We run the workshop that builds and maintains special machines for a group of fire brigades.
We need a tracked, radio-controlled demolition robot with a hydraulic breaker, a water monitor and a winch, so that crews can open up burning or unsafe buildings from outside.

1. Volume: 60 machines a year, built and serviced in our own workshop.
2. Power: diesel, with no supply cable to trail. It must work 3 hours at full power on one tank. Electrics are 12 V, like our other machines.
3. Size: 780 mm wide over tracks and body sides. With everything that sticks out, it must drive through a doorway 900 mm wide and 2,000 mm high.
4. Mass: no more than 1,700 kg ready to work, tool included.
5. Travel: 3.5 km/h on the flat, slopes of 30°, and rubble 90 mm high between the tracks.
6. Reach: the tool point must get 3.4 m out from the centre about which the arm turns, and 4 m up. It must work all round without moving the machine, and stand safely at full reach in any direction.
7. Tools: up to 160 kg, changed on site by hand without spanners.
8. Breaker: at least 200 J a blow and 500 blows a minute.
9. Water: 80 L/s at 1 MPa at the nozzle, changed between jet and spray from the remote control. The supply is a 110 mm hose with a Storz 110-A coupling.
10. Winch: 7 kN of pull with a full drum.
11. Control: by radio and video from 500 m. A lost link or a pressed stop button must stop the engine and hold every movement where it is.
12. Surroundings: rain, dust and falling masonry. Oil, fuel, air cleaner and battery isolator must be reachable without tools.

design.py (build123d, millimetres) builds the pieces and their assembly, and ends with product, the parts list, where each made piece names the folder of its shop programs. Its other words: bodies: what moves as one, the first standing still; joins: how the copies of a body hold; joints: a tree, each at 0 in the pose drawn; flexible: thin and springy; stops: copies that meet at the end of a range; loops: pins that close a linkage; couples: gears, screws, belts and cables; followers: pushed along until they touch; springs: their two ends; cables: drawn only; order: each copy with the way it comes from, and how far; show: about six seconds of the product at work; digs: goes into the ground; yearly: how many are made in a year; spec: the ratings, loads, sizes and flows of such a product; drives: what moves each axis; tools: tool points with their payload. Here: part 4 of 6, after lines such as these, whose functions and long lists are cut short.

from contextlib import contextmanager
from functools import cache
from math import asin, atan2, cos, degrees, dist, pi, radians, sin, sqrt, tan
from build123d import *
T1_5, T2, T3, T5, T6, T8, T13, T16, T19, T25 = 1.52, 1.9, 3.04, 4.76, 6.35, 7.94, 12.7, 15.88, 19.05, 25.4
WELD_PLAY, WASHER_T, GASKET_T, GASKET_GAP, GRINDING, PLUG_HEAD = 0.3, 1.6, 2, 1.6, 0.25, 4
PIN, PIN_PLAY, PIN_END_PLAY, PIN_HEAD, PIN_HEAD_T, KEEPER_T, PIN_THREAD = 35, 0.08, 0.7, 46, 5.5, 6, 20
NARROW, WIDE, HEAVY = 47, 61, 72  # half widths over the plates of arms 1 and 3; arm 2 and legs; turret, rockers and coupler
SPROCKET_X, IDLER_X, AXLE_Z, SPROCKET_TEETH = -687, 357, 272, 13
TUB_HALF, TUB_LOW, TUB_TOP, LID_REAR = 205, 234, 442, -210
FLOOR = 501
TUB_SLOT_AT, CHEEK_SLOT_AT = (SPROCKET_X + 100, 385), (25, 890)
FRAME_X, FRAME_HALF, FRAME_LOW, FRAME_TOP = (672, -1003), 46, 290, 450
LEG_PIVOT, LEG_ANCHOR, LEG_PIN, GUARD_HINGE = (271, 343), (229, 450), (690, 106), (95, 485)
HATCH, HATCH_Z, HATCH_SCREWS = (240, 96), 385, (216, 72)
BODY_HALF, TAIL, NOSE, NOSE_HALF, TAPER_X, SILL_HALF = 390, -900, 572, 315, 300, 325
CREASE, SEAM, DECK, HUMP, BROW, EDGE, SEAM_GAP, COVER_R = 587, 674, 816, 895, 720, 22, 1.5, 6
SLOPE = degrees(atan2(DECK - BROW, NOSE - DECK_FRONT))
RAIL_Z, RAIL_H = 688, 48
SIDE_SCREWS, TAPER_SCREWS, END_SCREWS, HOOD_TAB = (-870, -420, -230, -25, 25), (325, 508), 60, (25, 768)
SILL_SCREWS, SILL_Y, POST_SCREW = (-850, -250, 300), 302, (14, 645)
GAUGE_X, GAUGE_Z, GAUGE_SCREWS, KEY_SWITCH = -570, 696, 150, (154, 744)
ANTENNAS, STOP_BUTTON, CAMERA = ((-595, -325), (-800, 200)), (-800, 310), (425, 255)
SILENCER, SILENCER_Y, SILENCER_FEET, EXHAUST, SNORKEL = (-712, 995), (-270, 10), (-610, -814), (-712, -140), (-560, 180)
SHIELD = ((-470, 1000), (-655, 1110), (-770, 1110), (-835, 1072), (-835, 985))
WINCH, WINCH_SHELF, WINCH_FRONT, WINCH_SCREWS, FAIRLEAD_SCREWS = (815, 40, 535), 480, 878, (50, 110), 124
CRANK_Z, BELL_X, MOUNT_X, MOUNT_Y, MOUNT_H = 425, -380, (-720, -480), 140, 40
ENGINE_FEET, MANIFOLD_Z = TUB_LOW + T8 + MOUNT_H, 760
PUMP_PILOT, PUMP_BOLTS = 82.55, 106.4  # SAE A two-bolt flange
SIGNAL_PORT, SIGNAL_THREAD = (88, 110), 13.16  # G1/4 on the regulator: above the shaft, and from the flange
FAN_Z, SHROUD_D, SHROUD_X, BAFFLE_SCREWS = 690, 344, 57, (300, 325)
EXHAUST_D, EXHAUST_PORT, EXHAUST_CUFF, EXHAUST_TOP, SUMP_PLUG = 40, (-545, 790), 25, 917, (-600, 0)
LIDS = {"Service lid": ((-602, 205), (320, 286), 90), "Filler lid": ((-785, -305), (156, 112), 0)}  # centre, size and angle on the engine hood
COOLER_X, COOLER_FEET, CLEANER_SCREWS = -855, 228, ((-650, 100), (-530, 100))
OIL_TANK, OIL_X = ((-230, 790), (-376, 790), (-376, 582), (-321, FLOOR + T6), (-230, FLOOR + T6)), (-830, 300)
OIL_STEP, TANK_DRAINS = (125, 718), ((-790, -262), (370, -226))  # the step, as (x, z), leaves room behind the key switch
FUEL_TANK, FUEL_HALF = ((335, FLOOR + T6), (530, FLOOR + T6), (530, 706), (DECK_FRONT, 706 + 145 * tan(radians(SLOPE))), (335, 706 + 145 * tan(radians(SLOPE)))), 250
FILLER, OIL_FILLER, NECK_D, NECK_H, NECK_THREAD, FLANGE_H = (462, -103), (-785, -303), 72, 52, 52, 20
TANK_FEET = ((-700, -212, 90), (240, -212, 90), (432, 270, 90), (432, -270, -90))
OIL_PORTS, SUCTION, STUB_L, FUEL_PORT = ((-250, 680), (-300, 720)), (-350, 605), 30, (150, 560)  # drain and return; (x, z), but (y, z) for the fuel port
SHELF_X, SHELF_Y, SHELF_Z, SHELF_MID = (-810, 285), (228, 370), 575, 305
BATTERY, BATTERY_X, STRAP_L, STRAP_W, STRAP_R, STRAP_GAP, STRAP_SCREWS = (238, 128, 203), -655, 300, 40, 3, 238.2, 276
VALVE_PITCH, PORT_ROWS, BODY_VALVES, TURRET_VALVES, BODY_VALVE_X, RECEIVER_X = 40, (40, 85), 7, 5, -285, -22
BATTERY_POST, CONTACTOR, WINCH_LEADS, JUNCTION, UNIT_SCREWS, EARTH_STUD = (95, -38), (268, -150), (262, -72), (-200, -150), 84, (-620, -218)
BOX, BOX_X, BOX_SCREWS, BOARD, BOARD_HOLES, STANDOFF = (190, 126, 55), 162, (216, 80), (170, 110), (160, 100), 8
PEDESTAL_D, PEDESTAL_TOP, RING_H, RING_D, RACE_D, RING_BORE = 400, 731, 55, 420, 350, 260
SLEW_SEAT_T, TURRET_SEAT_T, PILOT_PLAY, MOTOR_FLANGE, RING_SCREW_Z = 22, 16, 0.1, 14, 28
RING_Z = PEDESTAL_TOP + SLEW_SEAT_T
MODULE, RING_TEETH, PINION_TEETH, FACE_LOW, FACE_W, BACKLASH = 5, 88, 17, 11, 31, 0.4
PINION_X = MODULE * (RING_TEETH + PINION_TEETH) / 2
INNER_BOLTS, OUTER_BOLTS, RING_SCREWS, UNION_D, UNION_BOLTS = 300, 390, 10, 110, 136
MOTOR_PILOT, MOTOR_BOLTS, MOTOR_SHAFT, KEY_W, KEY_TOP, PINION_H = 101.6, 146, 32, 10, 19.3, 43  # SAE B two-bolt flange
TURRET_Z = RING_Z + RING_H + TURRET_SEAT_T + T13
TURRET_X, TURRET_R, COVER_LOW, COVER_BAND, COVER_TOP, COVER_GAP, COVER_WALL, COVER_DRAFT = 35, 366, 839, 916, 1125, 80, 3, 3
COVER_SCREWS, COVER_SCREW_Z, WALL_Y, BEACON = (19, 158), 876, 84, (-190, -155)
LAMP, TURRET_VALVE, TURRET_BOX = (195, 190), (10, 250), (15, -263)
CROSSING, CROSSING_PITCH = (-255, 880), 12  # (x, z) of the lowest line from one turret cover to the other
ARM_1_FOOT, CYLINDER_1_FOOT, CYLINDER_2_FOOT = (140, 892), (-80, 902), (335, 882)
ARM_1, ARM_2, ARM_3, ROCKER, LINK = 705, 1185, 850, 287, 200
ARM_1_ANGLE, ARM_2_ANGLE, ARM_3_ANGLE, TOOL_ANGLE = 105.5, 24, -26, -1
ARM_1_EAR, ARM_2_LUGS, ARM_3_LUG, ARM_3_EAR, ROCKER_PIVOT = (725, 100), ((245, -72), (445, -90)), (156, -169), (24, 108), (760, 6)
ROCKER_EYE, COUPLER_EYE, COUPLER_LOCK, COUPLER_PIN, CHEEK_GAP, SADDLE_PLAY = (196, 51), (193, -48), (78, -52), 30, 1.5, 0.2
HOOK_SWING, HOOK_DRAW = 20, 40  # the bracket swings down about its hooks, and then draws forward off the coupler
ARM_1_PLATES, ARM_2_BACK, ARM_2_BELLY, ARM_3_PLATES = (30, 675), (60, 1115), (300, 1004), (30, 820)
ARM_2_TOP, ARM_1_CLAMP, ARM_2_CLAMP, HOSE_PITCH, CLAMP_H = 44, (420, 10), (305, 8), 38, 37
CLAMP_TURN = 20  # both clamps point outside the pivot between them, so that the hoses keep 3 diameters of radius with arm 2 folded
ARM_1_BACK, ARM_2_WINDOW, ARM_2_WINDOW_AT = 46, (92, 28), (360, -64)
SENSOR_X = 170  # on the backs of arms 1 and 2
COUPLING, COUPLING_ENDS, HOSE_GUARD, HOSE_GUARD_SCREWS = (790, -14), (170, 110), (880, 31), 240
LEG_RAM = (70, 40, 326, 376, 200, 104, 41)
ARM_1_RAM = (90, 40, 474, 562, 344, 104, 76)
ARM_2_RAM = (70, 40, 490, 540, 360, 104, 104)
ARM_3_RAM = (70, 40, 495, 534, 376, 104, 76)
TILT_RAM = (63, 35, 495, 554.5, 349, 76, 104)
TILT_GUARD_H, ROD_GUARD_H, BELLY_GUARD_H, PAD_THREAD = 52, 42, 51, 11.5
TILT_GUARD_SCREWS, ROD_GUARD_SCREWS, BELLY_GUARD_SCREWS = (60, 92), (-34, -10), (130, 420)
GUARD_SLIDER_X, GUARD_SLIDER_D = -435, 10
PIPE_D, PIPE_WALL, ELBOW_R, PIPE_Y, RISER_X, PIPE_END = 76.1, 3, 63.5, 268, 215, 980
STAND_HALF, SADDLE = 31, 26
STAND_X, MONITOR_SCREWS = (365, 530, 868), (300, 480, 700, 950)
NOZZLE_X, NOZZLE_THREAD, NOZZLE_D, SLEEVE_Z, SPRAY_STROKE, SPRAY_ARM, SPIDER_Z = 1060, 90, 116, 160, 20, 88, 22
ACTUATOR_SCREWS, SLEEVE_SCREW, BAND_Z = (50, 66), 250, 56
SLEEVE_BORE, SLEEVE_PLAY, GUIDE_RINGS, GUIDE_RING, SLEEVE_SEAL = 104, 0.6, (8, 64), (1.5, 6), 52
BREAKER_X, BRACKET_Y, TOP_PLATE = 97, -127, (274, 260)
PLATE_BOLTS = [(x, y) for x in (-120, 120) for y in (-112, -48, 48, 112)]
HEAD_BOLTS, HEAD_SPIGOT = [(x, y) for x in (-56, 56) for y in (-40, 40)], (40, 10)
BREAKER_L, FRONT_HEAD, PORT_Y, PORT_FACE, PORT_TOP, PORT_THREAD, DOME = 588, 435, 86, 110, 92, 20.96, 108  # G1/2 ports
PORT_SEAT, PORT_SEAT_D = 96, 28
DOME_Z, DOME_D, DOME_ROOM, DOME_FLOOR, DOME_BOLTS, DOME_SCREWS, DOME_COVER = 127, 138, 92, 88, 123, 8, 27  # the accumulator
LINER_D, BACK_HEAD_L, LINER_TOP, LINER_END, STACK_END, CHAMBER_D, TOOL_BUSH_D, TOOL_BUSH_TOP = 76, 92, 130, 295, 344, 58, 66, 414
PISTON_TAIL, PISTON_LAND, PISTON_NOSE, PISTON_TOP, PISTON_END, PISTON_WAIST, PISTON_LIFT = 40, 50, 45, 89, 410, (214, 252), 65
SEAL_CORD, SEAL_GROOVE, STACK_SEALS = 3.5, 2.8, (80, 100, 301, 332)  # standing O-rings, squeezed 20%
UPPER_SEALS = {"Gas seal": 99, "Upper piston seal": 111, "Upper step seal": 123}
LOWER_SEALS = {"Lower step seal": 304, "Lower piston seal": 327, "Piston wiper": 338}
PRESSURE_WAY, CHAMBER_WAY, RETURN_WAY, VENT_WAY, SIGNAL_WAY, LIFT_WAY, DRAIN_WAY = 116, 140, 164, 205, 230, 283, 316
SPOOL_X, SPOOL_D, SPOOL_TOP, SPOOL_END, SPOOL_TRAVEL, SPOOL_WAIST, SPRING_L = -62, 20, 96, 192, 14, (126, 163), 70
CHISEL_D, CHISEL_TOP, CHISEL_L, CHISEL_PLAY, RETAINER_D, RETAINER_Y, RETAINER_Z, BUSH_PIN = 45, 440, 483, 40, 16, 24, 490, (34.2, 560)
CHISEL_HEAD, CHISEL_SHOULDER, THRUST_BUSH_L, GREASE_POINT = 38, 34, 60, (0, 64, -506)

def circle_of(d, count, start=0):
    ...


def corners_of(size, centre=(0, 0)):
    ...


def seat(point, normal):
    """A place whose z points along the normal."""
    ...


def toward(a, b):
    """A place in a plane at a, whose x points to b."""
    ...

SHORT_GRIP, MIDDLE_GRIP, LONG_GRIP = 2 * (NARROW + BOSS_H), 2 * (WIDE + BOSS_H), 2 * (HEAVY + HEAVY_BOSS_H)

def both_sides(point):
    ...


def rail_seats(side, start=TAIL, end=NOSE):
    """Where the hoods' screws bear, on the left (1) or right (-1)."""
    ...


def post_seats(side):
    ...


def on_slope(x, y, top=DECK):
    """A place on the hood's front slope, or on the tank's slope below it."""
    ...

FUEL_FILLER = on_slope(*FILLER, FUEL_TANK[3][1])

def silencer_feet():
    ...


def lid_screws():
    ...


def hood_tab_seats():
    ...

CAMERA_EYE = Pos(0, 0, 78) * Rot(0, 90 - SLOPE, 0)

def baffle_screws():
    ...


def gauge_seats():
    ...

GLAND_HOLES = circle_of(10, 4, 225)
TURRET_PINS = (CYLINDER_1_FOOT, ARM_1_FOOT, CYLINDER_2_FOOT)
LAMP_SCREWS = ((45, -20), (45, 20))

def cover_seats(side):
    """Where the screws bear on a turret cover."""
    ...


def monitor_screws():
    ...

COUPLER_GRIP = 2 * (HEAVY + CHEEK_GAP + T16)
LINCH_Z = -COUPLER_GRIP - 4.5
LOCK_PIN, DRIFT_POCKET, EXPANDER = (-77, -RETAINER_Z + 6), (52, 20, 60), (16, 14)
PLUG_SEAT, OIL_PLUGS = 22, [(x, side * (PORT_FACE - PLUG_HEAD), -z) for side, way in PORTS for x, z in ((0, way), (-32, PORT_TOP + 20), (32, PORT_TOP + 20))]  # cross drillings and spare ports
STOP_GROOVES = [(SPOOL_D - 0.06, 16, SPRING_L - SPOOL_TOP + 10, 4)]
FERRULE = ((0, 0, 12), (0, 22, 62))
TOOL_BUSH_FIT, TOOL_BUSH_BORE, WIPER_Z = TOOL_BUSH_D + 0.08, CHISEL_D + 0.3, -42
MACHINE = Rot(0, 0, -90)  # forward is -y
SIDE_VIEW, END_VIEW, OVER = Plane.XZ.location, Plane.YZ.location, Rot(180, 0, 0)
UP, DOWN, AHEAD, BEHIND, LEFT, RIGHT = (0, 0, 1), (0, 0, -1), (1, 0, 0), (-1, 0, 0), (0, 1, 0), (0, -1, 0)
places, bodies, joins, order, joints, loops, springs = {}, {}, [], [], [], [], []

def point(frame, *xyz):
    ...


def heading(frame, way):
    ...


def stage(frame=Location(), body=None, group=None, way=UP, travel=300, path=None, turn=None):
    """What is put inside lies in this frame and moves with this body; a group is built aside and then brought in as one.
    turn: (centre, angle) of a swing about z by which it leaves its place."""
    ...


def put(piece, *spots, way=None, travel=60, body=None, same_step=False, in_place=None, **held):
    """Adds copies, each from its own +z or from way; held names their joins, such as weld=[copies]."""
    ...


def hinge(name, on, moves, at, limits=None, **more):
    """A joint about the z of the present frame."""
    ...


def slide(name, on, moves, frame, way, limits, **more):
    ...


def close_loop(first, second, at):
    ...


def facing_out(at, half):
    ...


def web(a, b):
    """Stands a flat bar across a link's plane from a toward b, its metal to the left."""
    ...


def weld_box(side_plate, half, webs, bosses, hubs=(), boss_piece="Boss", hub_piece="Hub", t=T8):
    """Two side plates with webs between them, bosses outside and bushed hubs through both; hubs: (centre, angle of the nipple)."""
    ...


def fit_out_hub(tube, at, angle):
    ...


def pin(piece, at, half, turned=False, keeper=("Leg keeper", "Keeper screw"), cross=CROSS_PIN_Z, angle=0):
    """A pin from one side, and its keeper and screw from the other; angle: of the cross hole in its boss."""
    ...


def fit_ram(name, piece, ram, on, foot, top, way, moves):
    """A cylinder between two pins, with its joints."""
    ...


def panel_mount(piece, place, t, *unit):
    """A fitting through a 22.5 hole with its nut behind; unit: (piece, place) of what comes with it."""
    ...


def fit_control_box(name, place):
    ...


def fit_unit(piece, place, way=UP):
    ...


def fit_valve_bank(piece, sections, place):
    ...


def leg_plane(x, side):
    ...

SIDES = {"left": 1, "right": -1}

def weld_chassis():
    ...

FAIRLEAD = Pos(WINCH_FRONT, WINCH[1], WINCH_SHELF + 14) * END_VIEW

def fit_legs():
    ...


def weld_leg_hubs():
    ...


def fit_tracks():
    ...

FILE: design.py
def fit_power_pack():
    fit_unit("Winch contactor", Pos(*CONTACTOR, FLOOR), RIGHT)
    for name, side in SIDES.items():
        with stage(group=f"{name} skirt", way=(0, side, 0), travel=400):
            skirt = put(f"{name.title()} skirt")
            for piece in ("Front rail", "Rear rail"):
                put(piece, Location() if side > 0 else Pos(0, 0, 2 * RAIL_Z) * OVER, way=UP, weld=skirt)
        put("Cover screw", *[Pos(x, side * SILL_Y, FLOOR + T2) for x in SILL_SCREWS], *post_seats(side), travel=14)
    mounts = [(x, y) for x in MOUNT_X for y in (-MOUNT_Y, MOUNT_Y)]
    with stage(Pos(COOLER_X, 0, FLOOR), group="cooler", travel=400):
        put("Cooler")
        put("Cooler baffle", Pos(-28 - T2, 0, 0) * END_VIEW, way=BEHIND)
        put("Cover screw", *[seat((-28 - T2, *p), BEHIND) for p in baffle_screws()])
    put("Cap screw M8x16", *[Pos(COOLER_X, y, FLOOR + 5) for y in (-COOLER_FEET, COOLER_FEET)])
    with stage(group="engine", path=[(7.5, 0, 0), (0, 0, 600)]):
        put("Engine")
        with stage(group="exhaust hose", way=BEHIND, travel=30):
            put("Exhaust clamp", Plane((EXHAUST_PORT[0] - 10, EXHAUST[1], EXHAUST_PORT[1]), UP, AHEAD).location, travel=20, clamp=put("Exhaust hose"))
        put("Engine mount", *[Pos(*p, ENGINE_FEET) * OVER for p in mounts])
        with stage(Pos(BELL_X, 0, CRANK_Z) * END_VIEW):
            put("Pump")
            put("Cap screw M10x30", *[Pos(*p, 12) for p in circle_of(PUMP_BOLTS, 2)])
            put("Shuttle valve", Plane((0, *SIGNAL_PORT), UP, LEFT).location)
        put("Air cleaner")
        put("Star knob", *[Pos(*p, MANIFOLD_Z + 5) for p in CLEANER_SCREWS])
    put("Cap screw M10x20", *[Pos(*p, TUB_LOW) * OVER for p in mounts])
    put("Earth lug", Pos(*EARTH_STUD, FLOOR))
    put("Button screw M8x12", Pos(*EARTH_STUD, FLOOR + 3))
    feet = [Pos(x, y, FLOOR) * Rot(0, 0, turn) for x, y, turn in TANK_FEET]
    ports = [seat((x, OIL_TANK[0][0], z), LEFT) for x, z in OIL_PORTS]
    drains = [Pos(*at, FLOOR + T6) * OVER for at in TANK_DRAINS]
    with stage(group="oil tank", travel=400):
        bottom = put("Oil tank bottom")
        put("Gauge boss", *[s * Pos(0, 0, -T3) * OVER for s in gauge_seats()], weld=bottom)
        top = put("Oil tank top", weld=bottom)
        put("Oil tank front", way=(0.6, 0, 0.8), weld=top + bottom)
        put("Oil tank end", Pos(OIL_X[0] - T3, 0, 0) * END_VIEW, way=BEHIND, weld=top + bottom)
        put("Tank foot", *feet[:2], way=DOWN, weld=bottom)
        put("Tank port", *ports, weld=top)
        put("Tank port", drains[0], weld=bottom)
        put("Suction stub", seat((SUCTION[0], OIL_TANK[0][0], SUCTION[1]), LEFT), weld=top)
        put("Filler flange", Pos(*OIL_FILLER, OIL_TANK[0][1]), weld=top)
        put("Drain plug", drains[0] * Pos(0, 0, 16))
        put("Filler neck", Pos(*OIL_FILLER, OIL_TANK[0][1]))
        put("Filler cap", Pos(*OIL_FILLER, OIL_TANK[0][1] + NECK_H))
        put("Level gauge", Pos(GAUGE_X, OIL_TANK[1][0], GAUGE_Z) * SIDE_VIEW)
        put("Banjo bolt", *[s * Pos(0, 0, 8) for s in gauge_seats()])
        put("Return filter", ports[1] * Pos(0, 0, 16))
    with stage(group="fuel tank", travel=400):
        bottom = put("Fuel tank bottom")
        top = put("Fuel tank top", weld=bottom)
        put("Fuel tank end", Pos(0, -FUEL_HALF, 0) * SIDE_VIEW, weld=top + bottom)
        put("Fuel tank end", Pos(0, FUEL_HALF + T3, 0) * SIDE_VIEW, way=LEFT, weld=top + bottom)
        put("Tank foot", *feet[2:], way=DOWN, weld=bottom)
        put("Tank port", seat((FUEL_TANK[0][0], *FUEL_PORT), BEHIND), drains[1], weld=bottom)
        put("Filler flange", FUEL_FILLER, weld=top)
        put("Drain plug", drains[1] * Pos(0, 0, 16))
    put("Cap screw M8x16", *[foot * Pos(0, 0, T6) for foot in feet])
    with stage(Pos(0, SHELF_MID, SHELF_Z)):
        battery = put("Battery", Pos(BATTERY_X, 0, T2), travel=300)
        put("Battery strap", Pos(BATTERY_X, 0), travel=300)
        put("Cap screw M6x12", *[Pos(BATTERY_X + x, y, T2) for x, y in circle_of(STRAP_SCREWS, 2)])
        put("Fuse block", Pos(BATTERY_X, 0, T2 + BATTERY[2]) * Pos(*BATTERY_POST), clamp=battery)
        put("Battery isolator", Pos(BATTERY_X, 0, T2 + BATTERY[2]) * Pos(*both_sides(BATTERY_POST)[1]), clamp=battery)
        fit_valve_bank("Body valve bank", BODY_VALVES, Pos(BODY_VALVE_X, 0))
        fit_unit("Receiver", Pos(RECEIVER_X, 0))
        fit_control_box("body control box", Pos(BOX_X, 0))

def fit_slew_motor():
    with stage(Pos(PINION_X, 0, PEDESTAL_TOP)):
        with stage(group="slew motor", path=[(0, 0, -10.5), (150, 0, 0), (0, 0, 300)]):
            put("Slew motor")
            put("Slew shaft", Pos(0, 0, SLEW_SEAT_T), body="slew pinion", same_step=True)
        put("Cap screw M12x30", *[Pos(*p, -MOTOR_FLANGE) * OVER for p in circle_of(MOTOR_BOLTS, 2, 90)], travel=35)
        hinge("slew pinion", "chassis", "slew pinion", (0, 0))
        with stage(Pos(0, 0, SLEW_SEAT_T + FACE_LOW), "slew pinion"):
            put("Slew pinion")
            put("Keeper", Pos(0, 0, PINION_H - KEEPER_T - 1))
            put("Keeper bolt", Pos(0, 0, PINION_H - 1))


def fit_slew_ring():
    with stage(Pos(0, 0, PEDESTAL_TOP + T25)):
        put("Union housing", travel=250)
        put("Union spindle", body="turret", same_step=True)
        put("Cap screw M8x25", *[Pos(*p, 10) for p in circle_of(UNION_BOLTS, 3)])
    with stage(Pos(0, 0, RING_Z)):
        hinge("slew", "chassis", "turret", (0, 0), [-180, 180])
        put("Slew inner ring", travel=120)
        put("Slew gear ring", body="turret", same_step=True)
        put("Cap screw M12x45", *[Pos(*p, RING_SCREW_Z) for p in circle_of(INNER_BOLTS, RING_SCREWS)], travel=70)


def fit_hoods():
    """They go on last, and come off with the turret in place."""
    for name, side in SIDES.items():
        with stage(group=f"{name} middle hood", way=(0, side, 0), travel=420):
            hood = put(f"{name.title()} middle hood")
            put("Hood tab", Plane((HOOD_TAB[0], side * (BODY_HALF - T2), HOOD_TAB[1]), AHEAD, (0, -side, 0)).location, weld=hood)
    with stage(group="front hood", path=[(420, 0, 0), (0, 0, 200)]):
        hood = put("Front hood")
        put("Filler collar", FUEL_FILLER * Pos(0, 0, (DECK - FUEL_TANK[3][1]) * cos(radians(SLOPE))), glue=hood)
        panel_mount("Key switch", seat((KEY_SWITCH[0], -BODY_HALF, KEY_SWITCH[1]), RIGHT), T2)
        panel_mount("Camera", on_slope(*CAMERA), T2, ("Camera lens", CAMERA_EYE * Pos(0, 0, 72)))
    put("Filler neck", FUEL_FILLER)
    put("Filler cap", FUEL_FILLER * Pos(0, 0, NECK_H), travel=20)
    with stage(group="engine hood"):
        hood = put("Engine hood")
        put("Clinch nut", *[Pos(*p, HUMP - T2) * OVER for p in silencer_feet() + lid_screws()], press=hood)
        for at in ANTENNAS:
            panel_mount("Antenna", Pos(*at, HUMP), T2)
        panel_mount("Stop button", Pos(*STOP_BUTTON, HUMP), T2)
    put("Exhaust clamp", Pos(*EXHAUST, EXHAUST_TOP - 10) * Rot(0, 0, 90), travel=20, clamp=["Exhaust hose-1"])
    put("Silencer")
    put("Cap screw M6x12", *[Pos(*p, HUMP + 5) for p in silencer_feet()])
    with stage(group="heat shield"):
        shield = put("Heat shield")
        put("Shield end", Pos(0, SILENCER_Y[0] - 10, 0) * SIDE_VIEW, weld=shield)
        put("Shield end", Pos(0, SILENCER_Y[1] + 10 + T1_5, 0) * SIDE_VIEW, way=LEFT, weld=shield)
    put("Cover screw", *[Pos(SILENCER[0], y, SHIELD[1][1]) for _, y in silencer_feet()[:2]])
    put("Cover screw", *rail_seats(1), *rail_seats(-1), *hood_tab_seats(), travel=14)
    for name, (centre, _, angle) in LIDS.items():
        put(name, Pos(*centre, HUMP) * Rot(0, 0, angle), travel=20)
    put("Thumb screw", *[Pos(*p, HUMP + T2) for p in lid_screws()], travel=14)
    put("Rain cap", Pos(*SNORKEL, 905))


def fit_winch():
    wall = leg_plane(FRAME_X[0], 1) * Pos(0, HATCH_Z, FRAME_HALF)
    with stage(group="winch bracket", way=AHEAD):
        gussets = put("Winch gusset", *[Pos(0, y + T8 / 2, 0) * SIDE_VIEW for y in (-48, 48)], way=AHEAD, weld=put("Winch back", wall))
        shelf = put("Winch shelf", Pos(0, 0, WINCH_SHELF - T6), weld=gussets)
        put("Fairlead plate", FAIRLEAD * Pos(0, 0, -T8), weld=shelf + gussets)
    put("Cap screw M8x25", *[wall * Pos(*p, T16) for p in corners_of(HATCH_SCREWS)], travel=30)
    with stage(Pos(*WINCH)):
        put("Winch")
        put("Winch end cap", Pos(0, -175, 0) * SIDE_VIEW, same_step=True)
        with stage(SIDE_VIEW):
            put("Winch drum", body="winch drum", same_step=True)
            hinge("winch", "chassis", "winch drum", (0, 0))
    put("Cap screw M8x16", *[Pos(*p, WINCH_SHELF - T6) * OVER for p in corners_of(WINCH_SCREWS, WINCH)])
    put("Fairlead", FAIRLEAD)
    put("Button screw M8x12", *[FAIRLEAD * Pos(*p, 3) for p in circle_of(FAIRLEAD_SCREWS, 2)])
    put("Rope end", FAIRLEAD)
    with stage(leg_plane(FRAME_X[1], -1) * Pos(0, HATCH_Z, FRAME_HALF)):
        put("Hatch")
        put("Button screw M8x12", *[Pos(*p, T3) for p in corners_of(HATCH_SCREWS)])


def fit_turret():
    with stage(group="turret"):
        base = put("Turret base", Pos(0, 0, TURRET_Z - T13))
        put("Turret seat", Pos(0, 0, TURRET_Z - T13) * OVER, weld=base)
        with stage(SIDE_VIEW):
            for k, z in enumerate((HEAVY - T19, -HEAVY)):
                cheek = put("Turret cheek", Pos(0, 0, z), way=LEFT, weld=base)
                put("Heavy boss", *[facing_out(at, HEAVY)[k] for at in TURRET_PINS], weld=cheek)
            put("Turret wall", Pos(0, 0, WALL_Y), weld=base)
            put("Turret wall", Pos(0, 0, -WALL_Y - T5), way=DOWN, weld=base)
        put("Cover tab", *[s * Pos(0, 0, -COVER_WALL - T6 - 0.14) for s in cover_seats(1) + cover_seats(-1)], way=UP, weld=base)
        for k, place in enumerate(facing_out(CHEEK_SLOT_AT, HEAVY), 1):
            put("Cheek grommet", SIDE_VIEW * place, travel=25, glue=[f"Turret cheek-{k}"])
    put("Cap screw M12x45", *[Pos(*p, TURRET_Z) for p in circle_of(OUTER_BOLTS, RING_SCREWS)])


def spot(place, at):
    return tuple(point(place, *at)[:2])


def link_at(at, angle):
    return Pos(*at) * Rot(0, 0, angle)


ARM_1_AT = link_at(ARM_1_FOOT, ARM_1_ANGLE)
ARM_2_AT = link_at(spot(ARM_1_AT, (ARM_1, 0)), ARM_2_ANGLE)
ARM_3_AT = link_at(spot(ARM_2_AT, (ARM_2, 0)), ARM_3_ANGLE)
TOOL_AT = link_at(spot(ARM_3_AT, (ARM_3, 0)), TOOL_ANGLE)
ROCKER_FOOT, LINK_FOOT = spot(ARM_3_AT, ROCKER_PIVOT), spot(TOOL_AT, COUPLER_EYE)
SPAN = dist(ROCKER_FOOT, LINK_FOOT)
ROCKER_AT = toward(ROCKER_FOOT, LINK_FOOT) * Rot(0, 0, 90 - degrees(asin((SPAN**2 + ROCKER**2 - LINK**2) / (2 * SPAN * ROCKER))))
LINK_AT = toward(spot(ROCKER_AT, (ROCKER, 0)), LINK_FOOT)
RAM_PINS = {
    "arm 1": (CYLINDER_1_FOOT, spot(ARM_1_AT, ARM_1_EAR)),
    "arm 2": (CYLINDER_2_FOOT, spot(ARM_2_AT, ARM_2_LUGS[0])),
    "arm 3": (spot(ARM_2_AT, ARM_2_LUGS[1]), spot(ARM_3_AT, ARM_3_LUG)),
    "tilt": (spot(ARM_3_AT, ARM_3_EAR), spot(ROCKER_AT, ROCKER_EYE)),
}
CLAMP_1_AT, CLAMP_2_AT = link_at(ARM_1_CLAMP, CLAMP_TURN), link_at(ARM_2_CLAMP, -CLAMP_TURN)
BREAKER_AT = Pos(BREAKER_X, BRACKET_Y - 2 * T19) * Rot(-90, 0, 0)
FITTINGS = {side: Rot(0, 0, 90 - 90 * side) * Pos(0, PORT_Y, -PORT_SEAT) for side in (-1, 1)}
NOZZLE_AT = Pos(NOZZLE_X, PIPE_Y) * Rot(0, 90, 0) * Rot(0, 0, 45)  # its actuator lies aside, clear of the raised arm 3


def fit_arms():
    short, middle, long = ("Short pin", SHORT_GRIP / 2), ("Middle pin", MIDDLE_GRIP / 2), ("Long pin", LONG_GRIP / 2)
    angles = {"turret": 0, "arm 1": ARM_1_ANGLE, "arm 2": ARM_2_ANGLE, "arm 3": ARM_3_ANGLE, "tool": TOOL_ANGLE, "rocker": 0}

    def pins(kind, body, *centres):
        with stage(body=body):
            for at in centres:
                pin(kind[0], at, kind[1], True, ("Keeper", "Keeper bolt"), angle=angles[body])

    with stage(ARM_1_AT, "arm 1", "arm 1", AHEAD):
        hinge("arm 1", "turret", "arm 1", (0, 0), [33 - ARM_1_ANGLE, 135 - ARM_1_ANGLE])
        webs = [("Arm 1 web", web((ARM_1_PLATES[0], y), (ARM_1, y))) for y in (ARM_1_BACK - T8, -52)]
        weld_box("Arm 1 side", NARROW, webs, [ARM_1_EAR], [((0, 0), 180), ((ARM_1, 0), 0)])
        fit_unit("Arm sensor", web((SENSOR_X, ARM_1_BACK), (ARM_1, ARM_1_BACK)), LEFT)
    pins(long, "turret", ARM_1_FOOT)
    fit_ram("arm 1", "Arm 1", ARM_1_RAM, "turret", *RAM_PINS["arm 1"], (0.6, 0.8, 0), "arm 1")
    pins(long, "turret", CYLINDER_1_FOOT)
    pins(short, "arm 1", RAM_PINS["arm 1"][1])
    with stage(ARM_2_AT, "arm 2", "arm 2", LEFT):
        hinge("arm 2", "arm 1", "arm 2", (0, 0), [-56, 39])  # its cylinder stands on the turret, so the stroke alone can't end this range: the controller does, by the two arm sensors
        webs = [("Arm 2 back", web((ARM_2_BACK[0], ARM_2_TOP - T8), (ARM_2, ARM_2_TOP - T8))), ("Arm 2 belly", web((ARM_2_BELLY[0], -42), (ARM_2, -42)))]
        weld_box("Arm 2 side", WIDE, webs, [(0, 0), (ARM_2, 0), *ARM_2_LUGS])
        fit_unit("Arm sensor", web((SENSOR_X, ARM_2_TOP), (ARM_2, ARM_2_TOP)), LEFT)
    pins(middle, "arm 2", spot(ARM_2_AT, (0, 0)))
    fit_ram("arm 2", "Arm 2", ARM_2_RAM, "turret", *RAM_PINS["arm 2"], RIGHT, "arm 2")
    pins(long, "turret", CYLINDER_2_FOOT)
    pins(middle, "arm 2", RAM_PINS["arm 2"][1])
    with stage(ARM_3_AT, "arm 3", "arm 3", AHEAD):
        hinge("arm 3", "arm 2", "arm 3", (0, 0), [-56, 54])
        webs = [("Arm 3 web", web((ARM_3_PLATES[0], y), (ARM_3, y))) for y in (46 - T6, -41)]
        weld_box("Arm 3 side", NARROW, webs, [ARM_3_LUG, ARM_3_EAR], [((0, 0), 135), (ROCKER_PIVOT, 270), ((ARM_3, 0), 0)])
    pins(middle, "arm 2", spot(ARM_3_AT, (0, 0)))
    fit_ram("arm 3", "Arm 3", ARM_3_RAM, "arm 2", *RAM_PINS["arm 3"], RIGHT, "arm 3")
    pins(middle, "arm 2", RAM_PINS["arm 3"][0])
    pins(short, "arm 3", RAM_PINS["arm 3"][1])
    with stage(TOOL_AT, "tool", "coupler", RIGHT):
        hinge("tilt", "arm 3", "tool", (0, 0), [-40, 112])
        weld_box("Coupler plate", HEAVY, [("Coupler web", web((62, -94), (160, -94)))], [(0, 0), COUPLER_EYE], boss_piece="Heavy boss", t=T19)
    with stage(LINK_AT, "link", "link", BEHIND):
        hinge("link", "rocker", "link", (0, 0))
        close_loop("link", "tool", (LINK, 0))
        hubs = put("Hub", Location(), Pos(LINK, 0))
        far = put("Link side", Pos(0, 0, -34), travel=100, weld=hubs)
        webs = put("Link web", *[web((26, y), (LINK, y)) for y in (22 - T6, -22)], way=UP, travel=100, weld=far)
        put("Link side", Pos(0, 0, 34 - T13), weld=hubs + webs)
        for hub, x in zip(hubs, (0, LINK)):
            fit_out_hub([hub], (x, 0), 90)
    pins(long, "tool", spot(TOOL_AT, (0, 0)), LINK_FOOT)
    fit_ram("tilt", "Tilt", TILT_RAM, "arm 3", *RAM_PINS["tilt"], LEFT, "rocker")
    pins(short, "arm 3", RAM_PINS["tilt"][0])
    with stage(ROCKER_AT, "rocker"):
        hinge("rocker", "arm 3", "rocker", (0, 0))
        eyes = ((0, 0), (ROCKER, 0), ROCKER_EYE)
        for k, (z, way) in enumerate(((HEAVY - T19, UP), (-HEAVY, DOWN))):
            with stage(group=f"rocker {k + 1}", way=way):
                put("Rocker boss", *[facing_out(at, HEAVY)[k] for at in eyes], weld=put("Rocker", Pos(0, 0, z)))
        pins(long, "rocker", *eyes)
    tilt = toward(*RAM_PINS["tilt"])
    guards = (
        ("Rod guard", "tilt rod", tilt * Pos(dist(*RAM_PINS["tilt"]), 0), ROD_GUARD_H, ROD_GUARD_SCREWS),
        ("Tilt guard", "tilt barrel", tilt, TILT_GUARD_H, TILT_GUARD_SCREWS),
        ("Belly guard", "arm 3 barrel", toward(*RAM_PINS["arm 3"]) * OVER, BELLY_GUARD_H, BELLY_GUARD_SCREWS),
    )
    for piece, body, place, high, screws in guards:
        with stage(place, body):
            with stage(group=piece.lower(), way=LEFT, travel=100):
                guard = put(piece)
                if piece == "Rod guard":
                    put("Guard slider", seat((GUARD_SLIDER_X, high, 0), LEFT), way=RIGHT, press=guard)
            put("Button screw M8x12", *[seat((x, high + T3, 0), LEFT) for x in screws])


def fit_hose_holders():
    for body, place, half in (("arm 1", ARM_1_AT * CLAMP_1_AT, NARROW), ("arm 2", ARM_2_AT * CLAMP_2_AT, WIDE)):
        with stage(place, body):
            put("Hose clamp", *facing_out((0, 0), half))
            put("Cap screw M8x45", *facing_out((0, 0), half + CLAMP_H))
    with stage(ARM_2_AT, "arm 2"):
        put("Couplings", *facing_out(COUPLING, WIDE))
        put("Cap screw M8x45", *facing_out(COUPLING, WIDE + CLAMP_H))
        for wing in (Pos(*HOSE_GUARD, WIDE), Pos(*HOSE_GUARD, -WIDE) * Rot(0, 180, 0)):
            put("Hose guard", wing, way=LEFT)
            put("Button screw M8x12", *[wing * Pos(*p, T3) for p in circle_of(HOSE_GUARD_SCREWS, 2)])


def fit_monitor():
    deck = ARM_2_TOP + T6
    with stage(ARM_2_AT, "arm 2"):
        with stage(group="water pipe", way=LEFT):
            base = put("Monitor base", Pos(0, ARM_2_TOP) * Rot(-90, 0, 0))
            stands = put("Pipe stand", *[Pos(x, deck) * Rot(0, 90, 0) for x in STAND_X], way=LEFT, weld=base)
            for stand, x, turn in zip(stands, STAND_X, (0, 0, 180)):
                put("Stand gusset", *[Pos(x + T6 / 2, deck) * Rot(0, turn, 0) * Pos(0, 0, z) for z in (STAND_HALF, -STAND_HALF - T5)], way=LEFT, travel=250, weld=base + [stand])
            pipe = put("Water pipe", Pos(RISER_X + ELBOW_R, PIPE_Y) * Rot(0, 90, 0), way=LEFT, weld=stands)
            put("Pipe nipple", Pos(PIPE_END, PIPE_Y) * Rot(0, 90, 0), weld=pipe)
            upper = put("Elbow", Pos(RISER_X + ELBOW_R, PIPE_Y - ELBOW_R) * Rot(0, 0, 90), way=BEHIND, weld=pipe)
            lower = put("Elbow", Plane((RISER_X, PIPE_Y - ELBOW_R, -ELBOW_R), UP, AHEAD).location, way=RIGHT, weld=upper)
            inlet = Pos(RISER_X, PIPE_Y - 2 * ELBOW_R, -ELBOW_R) * OVER
            put("Inlet nipple", inlet, weld=lower)
            put("Pipe gasket", NOZZLE_AT * Pos(0, 0, -GASKET_GAP), inlet * Pos(0, 0, NOZZLE_X - PIPE_END - GASKET_GAP))
            put("Hose coupling", inlet * Pos(0, 0, NOZZLE_X - PIPE_END))
        put("Cap screw M8x16", *[seat((x, deck, y), LEFT) for x, y in monitor_screws()], travel=100)
        with stage(NOZZLE_AT, group="nozzle") as frame:
            put("Nozzle body")
            put("Nozzle spider", Pos(0, 0, SPIDER_Z), way=DOWN)
            put("Nozzle baffle", Pos(0, 0, SPIDER_Z + T13), travel=260)
            put("Baffle screw", Pos(0, 0, SPIDER_Z) * OVER)
            with stage(Pos(0, 0, SLEEVE_Z), "spray sleeve", "spray sleeve"):
                sleeve = put("Nozzle sleeve")
                put("Nozzle band", Pos(0, 0, BAND_Z), travel=100, press=sleeve)
                put("Sleeve seal", Pos(0, 0, SLEEVE_SEAL), way=DOWN)
                for z, way in zip(GUIDE_RINGS, (DOWN, UP)):
                    put("Guide ring", Pos(0, 0, z), way=way, travel=70)
            slide("spray", "arm 2", "spray sleeve", frame, UP, [0, SPRAY_STROKE])
            put("Spray actuator", way=RIGHT)
            put("Spray rod", body="spray sleeve", same_step=True)
            put("Cap screw M5x16", *[seat((0, -66, z), RIGHT) for z in ACTUATOR_SCREWS])
            put("Cap screw M6x35", seat((0, -96, SLEEVE_SCREW), RIGHT), body="spray sleeve")


def fit_sealed(piece, depth, *seals):
    """A piece of the breaker with its seals, as (piece, depth)."""
    with stage(group=piece.lower(), travel=depth + 110):
        carrier = put(piece, Pos(0, 0, -depth))
        for seal, at in seals:
            faces_down = seal in ("Upper piston seal", "Upper step seal", "Piston wiper")
            put(seal, Pos(0, 0, -at) * (OVER if faces_down else Location()), way=DOWN, press=carrier)


def fit_breaker():
    with stage(TOOL_AT, "tool"):
        unhook = [heading(Rot(0, 0, HOOK_SWING), leg) for leg in ((HOOK_DRAW, 0, 0), (0, -200, 0))]
        with stage(group="breaker", path=unhook, turn=(COUPLER_EYE, HOOK_SWING)):
            with stage(BREAKER_AT) as frame:
                body = put("Breaker body")
                put("Upper tool bush", Pos(0, 0, -TOOL_BUSH_TOP), way=DOWN, travel=200, press=body)
                with stage(Pos(0, 0, -BREAKER_L), group="lower tool bush", way=DOWN, travel=100):
                    put("Chisel wiper", Pos(0, 0, WIPER_Z) * OVER, press=put("Lower tool bush", press=body))
                put("Oil plug", *[seat(at, (0, at[1], 0)) for at in OIL_PLUGS])
                put("Expander plug", *[seat((-DOME_FLOOR, 0, -z), BEHIND) for z in (CHAMBER_WAY, RETURN_WAY)], press=body)
                put("Hose fitting", *FITTINGS.values(), travel=16)
                put("Grease nipple", seat(GREASE_POINT, LEFT))
                put("Lock pin", seat((BUSH_PIN[0], 0, -BUSH_PIN[1]), LEFT), travel=120, press=body)
                with stage(seat((-DOME, 0, -DOME_Z), BEHIND)):
                    put("Diaphragm support", press=body)
                    put("Diaphragm")
                    put("Accumulator cover")
                    put("Cap screw M8x40", *[Pos(*p, DOME_COVER) for p in circle_of(DOME_BOLTS, DOME_SCREWS, 22.5)])
                    put("Gas valve", Pos(0, 0, DOME_COVER))
                fit_sealed("Lower seal retainer", LINER_END, *LOWER_SEALS.items(), *[("Stack seal", at) for at in STACK_SEALS[2:]])
                put("Liner", Pos(0, 0, -LINER_TOP), travel=340)
                put("Piston", Pos(0, 0, -PISTON_TOP), travel=390, body="piston")
                fit_sealed("Seal retainer", BACK_HEAD_L, *UPPER_SEALS.items(), ("Stack seal", STACK_SEALS[1]))
                fit_sealed("Back head", 0, ("Stack seal", STACK_SEALS[0]))
                put("Gas valve", Pos(0, 0, HEAD_SPIGOT[1]))
                with stage(Pos(SPOOL_X, 0)) as valve:
                    put("Spool", Pos(0, 0, -SPOOL_TOP), travel=200, body="spool")
                    spring = put("Spool spring", Pos(0, 0, -SPOOL_TOP), travel=110)
                    springs.append({"copy": spring[0], "from": ["tool", point(valve, 0, 0, SPRING_L - SPOOL_TOP)], "to": ["spool", point(valve, 0, 0, -SPOOL_TOP)]})
                    fit_sealed("Spool stop", 0, ("Stop seal", -STOP_GROOVES[0][2]))
                    slide("spool", "tool", "spool", valve * Pos(0, 0, -PRESSURE_WAY), UP, [0, SPOOL_TRAVEL], holds_by="load")
                put("Breaker top plate")
                put("Head screw", *[Pos(*p, T19) for p in HEAD_BOLTS])
                put("Chisel", Pos(0, 0, -CHISEL_TOP), way=DOWN, travel=260, body="chisel")
                put("Retainer", *[seat((50, side * RETAINER_Y, -RETAINER_Z), BEHIND) for side in (-1, 1)], travel=150)
                put("Lock pin", seat((LOCK_PIN[0], 0, LOCK_PIN[1]), LEFT), travel=110, press=body)
                slide("piston", "tool", "piston", frame * Pos(0, 0, -200), UP, [0, PISTON_LIFT], holds_by="load")
                slide("chisel", "tool", "chisel", frame * Pos(0, 0, -RETAINER_Z), UP, [0, CHISEL_PLAY], holds_by="load", after={"piston": PISTON_LIFT})
            with stage(group="bracket", way=LEFT):
                put("Bracket cheek", Pos(0, 0, HEAVY + CHEEK_GAP), Pos(0, 0, -COUPLER_GRIP / 2), way=LEFT, weld=put("Bracket plate", BREAKER_AT * Pos(0, 0, T19)))
            bolts = [BREAKER_AT * Pos(x, y, T19) * (OVER if x > 0 or abs(y) > DOME_D / 2 else Location()) for x, y in PLATE_BOLTS]  # heads down, except over the accumulator
            put("Bolt M16x60", *[bolt * Pos(0, 0, T19) for bolt in bolts])
            put("Nut M16", *[bolt * OVER * Pos(0, 0, T19) for bolt in bolts], travel=28)
        with stage(Pos(*COUPLER_LOCK, COUPLER_GRIP / 2) * Rot(0, 0, 90)):
            put("Coupler pin", travel=220)
            put("Linch pin", Pos(0, 0, LINCH_Z), way=AHEAD, travel=45)
            put("Linch ring", Pos(0, 0, LINCH_Z), way=DOWN, travel=25)


def fit_turret_covers():
    fit_valve_bank("Turret valve bank", TURRET_VALVES, Pos(*TURRET_VALVE, TURRET_Z))
    fit_control_box("turret control box", Pos(*TURRET_BOX, TURRET_Z))
    fit_unit("Junction box", Pos(*JUNCTION, TURRET_Z))
    for name, side in SIDES.items():
        lamp = Pos(LAMP[0], side * LAMP[1], TURRET_Z)
        put("Work lamp", lamp)
        put("Cap screw M6x12", *[lamp * Pos(*p, 4) for p in LAMP_SCREWS])
        with stage(group=f"{name} turret cover", path=[(0, 0, 8), (0, side * 400, 0)]):
            put(f"{name.title()} turret cover")
            if side < 0:
                panel_mount("Beacon base", Pos(*BEACON, COVER_TOP), COVER_WALL, ("Beacon dome", Pos(0, 0, 62)))
        put("Washer", *cover_seats(side), travel=14)
        put("Button screw M6x12", *[s * Pos(0, 0, WASHER_T) for s in cover_seats(side)], travel=16)


weld_chassis()
weld_leg_hubs()
fit_tracks()
fit_legs()
fit_slew_motor()
fit_power_pack()
fit_slew_ring()
fit_winch()
with stage(body="turret"):
    fit_turret()
    with stage(SIDE_VIEW):
        fit_arms()
        fit_hose_holders()
        fit_monitor()
        fit_breaker()
    fit_turret_covers()
fit_hoods()

# ---------------------------------------------------------------- hoses and wiring

HOSE, WRAPPED, WIRE, LIVE = "black rubber", "#55585c plastic", "black plastic", "red plastic"
CHASSIS, TURRET = ("chassis", MACHINE), ("turret", MACHINE)
ON_ARM_1, ON_ARM_2, ON_ARM_3, ON_BREAKER = ((body, MACHINE * SIDE_VIEW * at) for body, at in (("arm 1", ARM_1_AT), ("arm 2", ARM_2_AT), ("arm 3", ARM_3_AT), ("tool", TOOL_AT * BREAKER_AT)))
IN_CLAMP_1, IN_CLAMP_2 = ((body, frame * at) for (body, frame), at in ((ON_ARM_1, CLAMP_1_AT), (ON_ARM_2, CLAMP_2_AT)))
SOCKETS = ((-64, -43), (-51, 43), (51, 43), (61, -43))  # of a driver board: supply, two rows of outputs, bus


def lay(d, finish, *stretches, bend=4):
    """A line through corners, rounded to so many diameters; each stretch is ((body, frame), corner, corner, ...)."""
    corners = [(body, (frame * Pos(*at)).position) for (body, frame), *points in stretches for at in points]
    runs = [b - a for (_, a), (_, b) in zip(corners, corners[1:])]
    turns = [0, *[tan(radians(u.get_angle(v)) / 2) for u, v in zip(runs, runs[1:])], 0]
    room = [(run.length - 2) / (a + b) for run, a, b in zip(runs, turns, turns[1:])]
    through = [(*corners[0], runs[0])]
    for k, (body, at) in enumerate(corners[1:-1]):
        setback = min(bend * d * max(turns[k + 1], 1), min(room[k], room[k + 1]) * turns[k + 1])
        through += [(body, at + run.normalized() * side * setback, run) for side, run in ((-1, runs[k]), (1, runs[k + 1])) if side < 0 or setback > 0.01]
    through.append((*corners[-1], runs[-1]))
    return {"d": d, "finish": finish, "through": [[body, [round(v, 1) for v in at], [round(v, 3) for v in way.normalized()]] for body, at, way in through]}


def body_port(section, row):
    return (BODY_VALVE_X + (section - BODY_VALVES // 2) * VALVE_PITCH, SHELF_MID - 54, SHELF_Z + PORT_ROWS[row])


def turret_port(section, row):
    return (TURRET_VALVE[0] + (section - TURRET_VALVES // 2) * VALVE_PITCH, TURRET_VALVE[1] - 54, TURRET_Z + PORT_ROWS[row])


def crossing(lane, right, left):
    """From under the right turret cover to under the left, behind the swing of cylinder 1."""
    return [(CROSSING[0], y, CROSSING[1] + lane * CROSSING_PITCH) for y in (-right, left)]


def out_to(port, y):
    return port, (port[0], y, port[2])


def on_barrel(name):
    return (f"{name} barrel", MACHINE * SIDE_VIEW * toward(*RAM_PINS[name]))


def from_board(on, place, socket):
    """From a socket of the driver board out through the gland of its box."""
    x, y = GLAND_HOLES[-socket]
    return ((on[0], on[1] * place), (*SOCKETS[socket], 22), (x, y, 22), (x, y, 200))


# The hoses' other end fittings, the clamps of the suction and coolant hoses, and the cables' lugs and plugs are left out


def power_pack_hoses():
    inlet, outlet, face = BODY_VALVE_X - 160, BODY_VALVE_X + 160, SHELF_MID - 48
    (x, z), wall = SUCTION, OIL_TANK[0][0]
    yield lay(40, HOSE, (CHASSIS, (x, wall + STUB_L, z), (x, -20, z), (x, -20, 480)))  # suction
    x, z = OIL_PORTS[0]
    yield lay(16, HOSE, (CHASSIS, (x, wall + 16, z), (x, -95, z), (x - 20, -95, 450), (x - 20, -42, 450)))  # the pump's case drain
    for side, z in ((1, 440), (-1, 410)):
        yield lay(10, HOSE, (CHASSIS, (-345, side * 42, z), (-345, side * 165, z), (-590, side * 165, 404), (-612, side * 214, 404), (-700, side * 225, 400), (-700, side * 232, 341)))  # a travel motor's
    yield lay(22, HOSE, (CHASSIS, (-350, 20, 480), (-350, 20, 637), (inlet, 170, 637), (inlet, face, 637)))  # pressure
    x, z = BELL_X + SIGNAL_PORT[1], CRANK_Z + SIGNAL_PORT[0] + 26
    yield lay(10, HOSE, (CHASSIS, (x - 20, 0, z), (x - 20, 0, 688), (inlet, 200, 688), (inlet, face, 688)))  # load signal, body bank to shuttle valve
    yield lay(10, HOSE, (CHASSIS, (x + 20, 0, z), (x + 20, 0, 640), (-UNION_D / 2, 0, 640)))  # load signal, union to shuttle valve
    yield lay(22, HOSE, (CHASSIS, (inlet, face, 595), (inlet, 180, 595), (-560, 180, 560), (-740, 180, 522), (COOLER_X + SHROUD_X, 180, 522)))  # return to the cooler
    yield lay(22, HOSE, (CHASSIS, (COOLER_X + SHROUD_X, -195, 570), (-760, -212, 570), (-520, -212, 600), (-430, -185, 720), (-342, -185, 720)))  # cooler to filter, low and clear of the exhaust
    yield lay(20, HOSE, (CHASSIS, (outlet, face, 638), (outlet, 216, 638), (-27.5, 47.6, 680)))  # pressure to the union
    yield lay(20, HOSE, (CHASSIS, (outlet, face, 595), (outlet, 216, 595), (-27.5, 47.6, 640)))  # return from the union
    yield lay(25, HOSE, (CHASSIS, (COOLER_X + SHROUD_X, 100, 850), (-730, 100, 850), (-730, 70, 765)))  # coolant, top
    yield lay(25, HOSE, (CHASSIS, (COOLER_X + SHROUD_X, -178, 522), (-690, -178, 522), (-690, -98, 522)))  # coolant, bottom
    yield lay(12, HOSE, (CHASSIS, (FUEL_TANK[0][0] - 16, *FUEL_PORT), (260, *FUEL_PORT), (100, 214, 515), (-620, 214, 515), (-620, 214, 605), (-620, 150, 605)))  # fuel


def chassis_hoses():
    """Two to each travel drive, leg and the slew motor"""
    for row in (0, 1):
        step = 19 * row
        yield lay(12, HOSE, (CHASSIS, *out_to(body_port(6, row), 212), (150, 212, 615 + step), (PINION_X, 120, 615 + step), (PINION_X, 62, 615 + step)))
        for k, (name, side) in enumerate(SIDES.items()):
            x, y, z = body_port(k, row)[0], 181 - step - 20 * k, 395 - step
            across = [(x + 10, y, 350 - step), (x + 10, -181, 350 - step), (-450, -181, z)] if side < 0 else [(x, y, z)]
            motor = [(-550, side * 181, z), (-610, side * 232, z), (-655 + step, side * 232, 372 - step), (SPROCKET_X + 12 + 1.2 * step, side * 232, 341 - 0.45 * step)]
            yield lay(16, HOSE, (CHASSIS, *out_to(body_port(k, row), y), *across, *motor))
            lane, high = 2 * k + row, HATCH_Z + 16 - 16 * row
            rear = [*out_to(body_port(2 + k, row), 125 - step), (-320 + 15 * k, 120 - step, 380), (-400, 178, 320 - 14 * lane), (-790, 178, 320 - 14 * lane), (-900, side * 15, high)]
            front = [*out_to(body_port(4 + k, row), 185 - step), (-272 + 22 * k, 92 - step, 520), (-272 + 22 * k, 92 - step, 365 + 15 * k), (400, 92 - step, 365 + 15 * k), (560, side * 15, high)]
            for end, x, way in zip(("front", "rear"), FRAME_X, (front, rear)):
                leg, plane, z = f"{end} {name} leg", MACHINE * leg_plane(x, side), 24 * row - 12
                ram = (f"{leg} barrel", plane * toward(LEG_PIN, LEG_ANCHOR))
                yield lay(12, HOSE, (CHASSIS, *way), (("chassis", plane), (15, high, z), (150, high, z), (245, 292, z)), (ram, (380, 58, z), (LEG_RAM[2] - 30, 50, z)))

def arm_hoses():
    # Pressure, return and load signal leave the union by 45 degree fittings, under the swing of cylinder 1, for the turret's valve bank
    for x, way, plate in ((-16, ((-14, 40, 884), (-14, 105, 880)), -110), (2, ((2, 48, 896), (2, 125, 905)), 130)):
        yield lay(17, HOSE, (TURRET, (x, 0, TURRET_Z + 2), *way, (plate, 134, 897), (plate, TURRET_VALVE[1] - 48, 897)))
    yield lay(10, HOSE, (TURRET, (0, 20, TURRET_Z + 2), (0, 42, 870), (0, 112, 870), (-50, 135, 852), (-110, 160, 852), (-110, TURRET_VALVE[1] - 48, 852)))
    # Slack for the whole range of each joint lies in bows under the turret covers, round the head of arm 1 and below the pivot of arm 3
    for row, side in enumerate((-1, 1)):
        bow = [(10, 145, 1055), (220, 120, 1085), (285, 45, 980)] if side > 0 else [(95, 195, 1065), (215, 130, 1060), (265, 80, 965)]
        for name, section, way, ram in (("arm 1", 0, [(-88, 132, 992 + 25 * row)], ARM_1_RAM), ("arm 2", 4, bow, ARM_2_RAM)):
            yield lay(13, HOSE, (TURRET, *out_to(turret_port(section, row), 125 + 18 * row), *way), (on_barrel(name), (150 + 20 * row, ram[0] / 2 + 27, side * 14), (ram[2] - 85, ram[0] / 2 + 17, side * 14)))
        # Sleeved hoses of the breaker (outer) and the tilt cylinder (inner), to the couplings on each side
        # Those for the right side pass through both cheeks, under the swing of arm 1 and its cylinder
        for section, lane, bow, under in (
            (2, HOSE_PITCH / 2, [(-162, 112, 900), (-176, 66, 1075)], [(25, 100, 876), (25, -190, 876), (195, -138, 922)]),
            (3, -HOSE_PITCH / 2, [(-120, 105, 970), (-70, 65, 1085)], [(54, 100, 880), (54, -158, 878), (234, -125, 865)]),
        ):
            port = turret_port(section, 1 - row)
            rise = [*under, (220 - lane, -66, 1005)] if side > 0 else [(port[0], 110, port[2]), *bow]
            arm_1 = (IN_CLAMP_1, *[(x, lane, side * 65) for x in (lane - 128, 0, 50)], (185 + lane / 4, lane, side * 108))
            arm_2 = (IN_CLAMP_2, (-205 - lane / 4, lane, side * 108), *[(x, lane, side * 79) for x in (-50, 0, 65)])
            run = (ON_ARM_2, (640, COUPLING[1] + lane, side * 91), (COUPLING[0] - 60, COUPLING[1] + lane, side * 91))
            yield lay(28, HOSE, (TURRET, port, *rise), arm_1, arm_2, run, bend=5)
        arm_1 = (IN_CLAMP_1, (-100, 52, side * 62), (40, 52, side * 62), (190, 38, side * 122))
        arm_2 = (IN_CLAMP_2, (-210, 15, side * 134), (0, 20, side * 108))
        run = (ON_ARM_2, (500, -30, side * 115), (680, -62, side * 98))
        bow = [*crossing(0, 98, 150)[::-1], (-36, -98, 960), (-30, -62, 1050)] if side > 0 else [(-175, 140, 858), (-225, 60, 1100)]
        yield lay(13, HOSE, (TURRET, *out_to(turret_port(1, row), 140), *bow), arm_1, arm_2, run, (on_barrel("arm 3"), (340, 52, side * 40), (ARM_3_RAM[2] - 85, 52, side * 14)), bend=7)
        # On from the couplings
        upper, lower = ((COUPLING[0] + end, COUPLING[1] + lane, side * 91) for end, lane in zip(COUPLING_ENDS[::side], (HOSE_PITCH / 2, -HOSE_PITCH / 2)))
        loop = (ON_ARM_2, upper, (1190, 5, 125)) if side > 0 else (ON_ARM_2, upper, (1060, 5, -108), (1225, 110, -125))
        sag = (ON_ARM_3, (185, -325, 150), (660, -115, 160), (890, -25, 150)) if side > 0 else (ON_ARM_3, (330, 10, -75), (600, 20, -75), (830, -20, -140))
        yield lay(32, WRAPPED, loop, sag, (ON_BREAKER, (0, -side * 146, 56), point(FITTINGS[-side], *FERRULE[1])), bend=4.5)
        out = 80 if side > 0 else 125  # on the left it passes outside the breaker's hose
        yield lay(15, HOSE, (ON_ARM_2, lower, (lower[0] + 60, *lower[1:]), (lower[0] + 155, -210, side * 185)), (ON_ARM_3, (270, 5, side * out)), (on_barrel("tilt"), (330, -37, side * 60), (TILT_RAM[2] - 85, -47, side * 14)), bend=6)
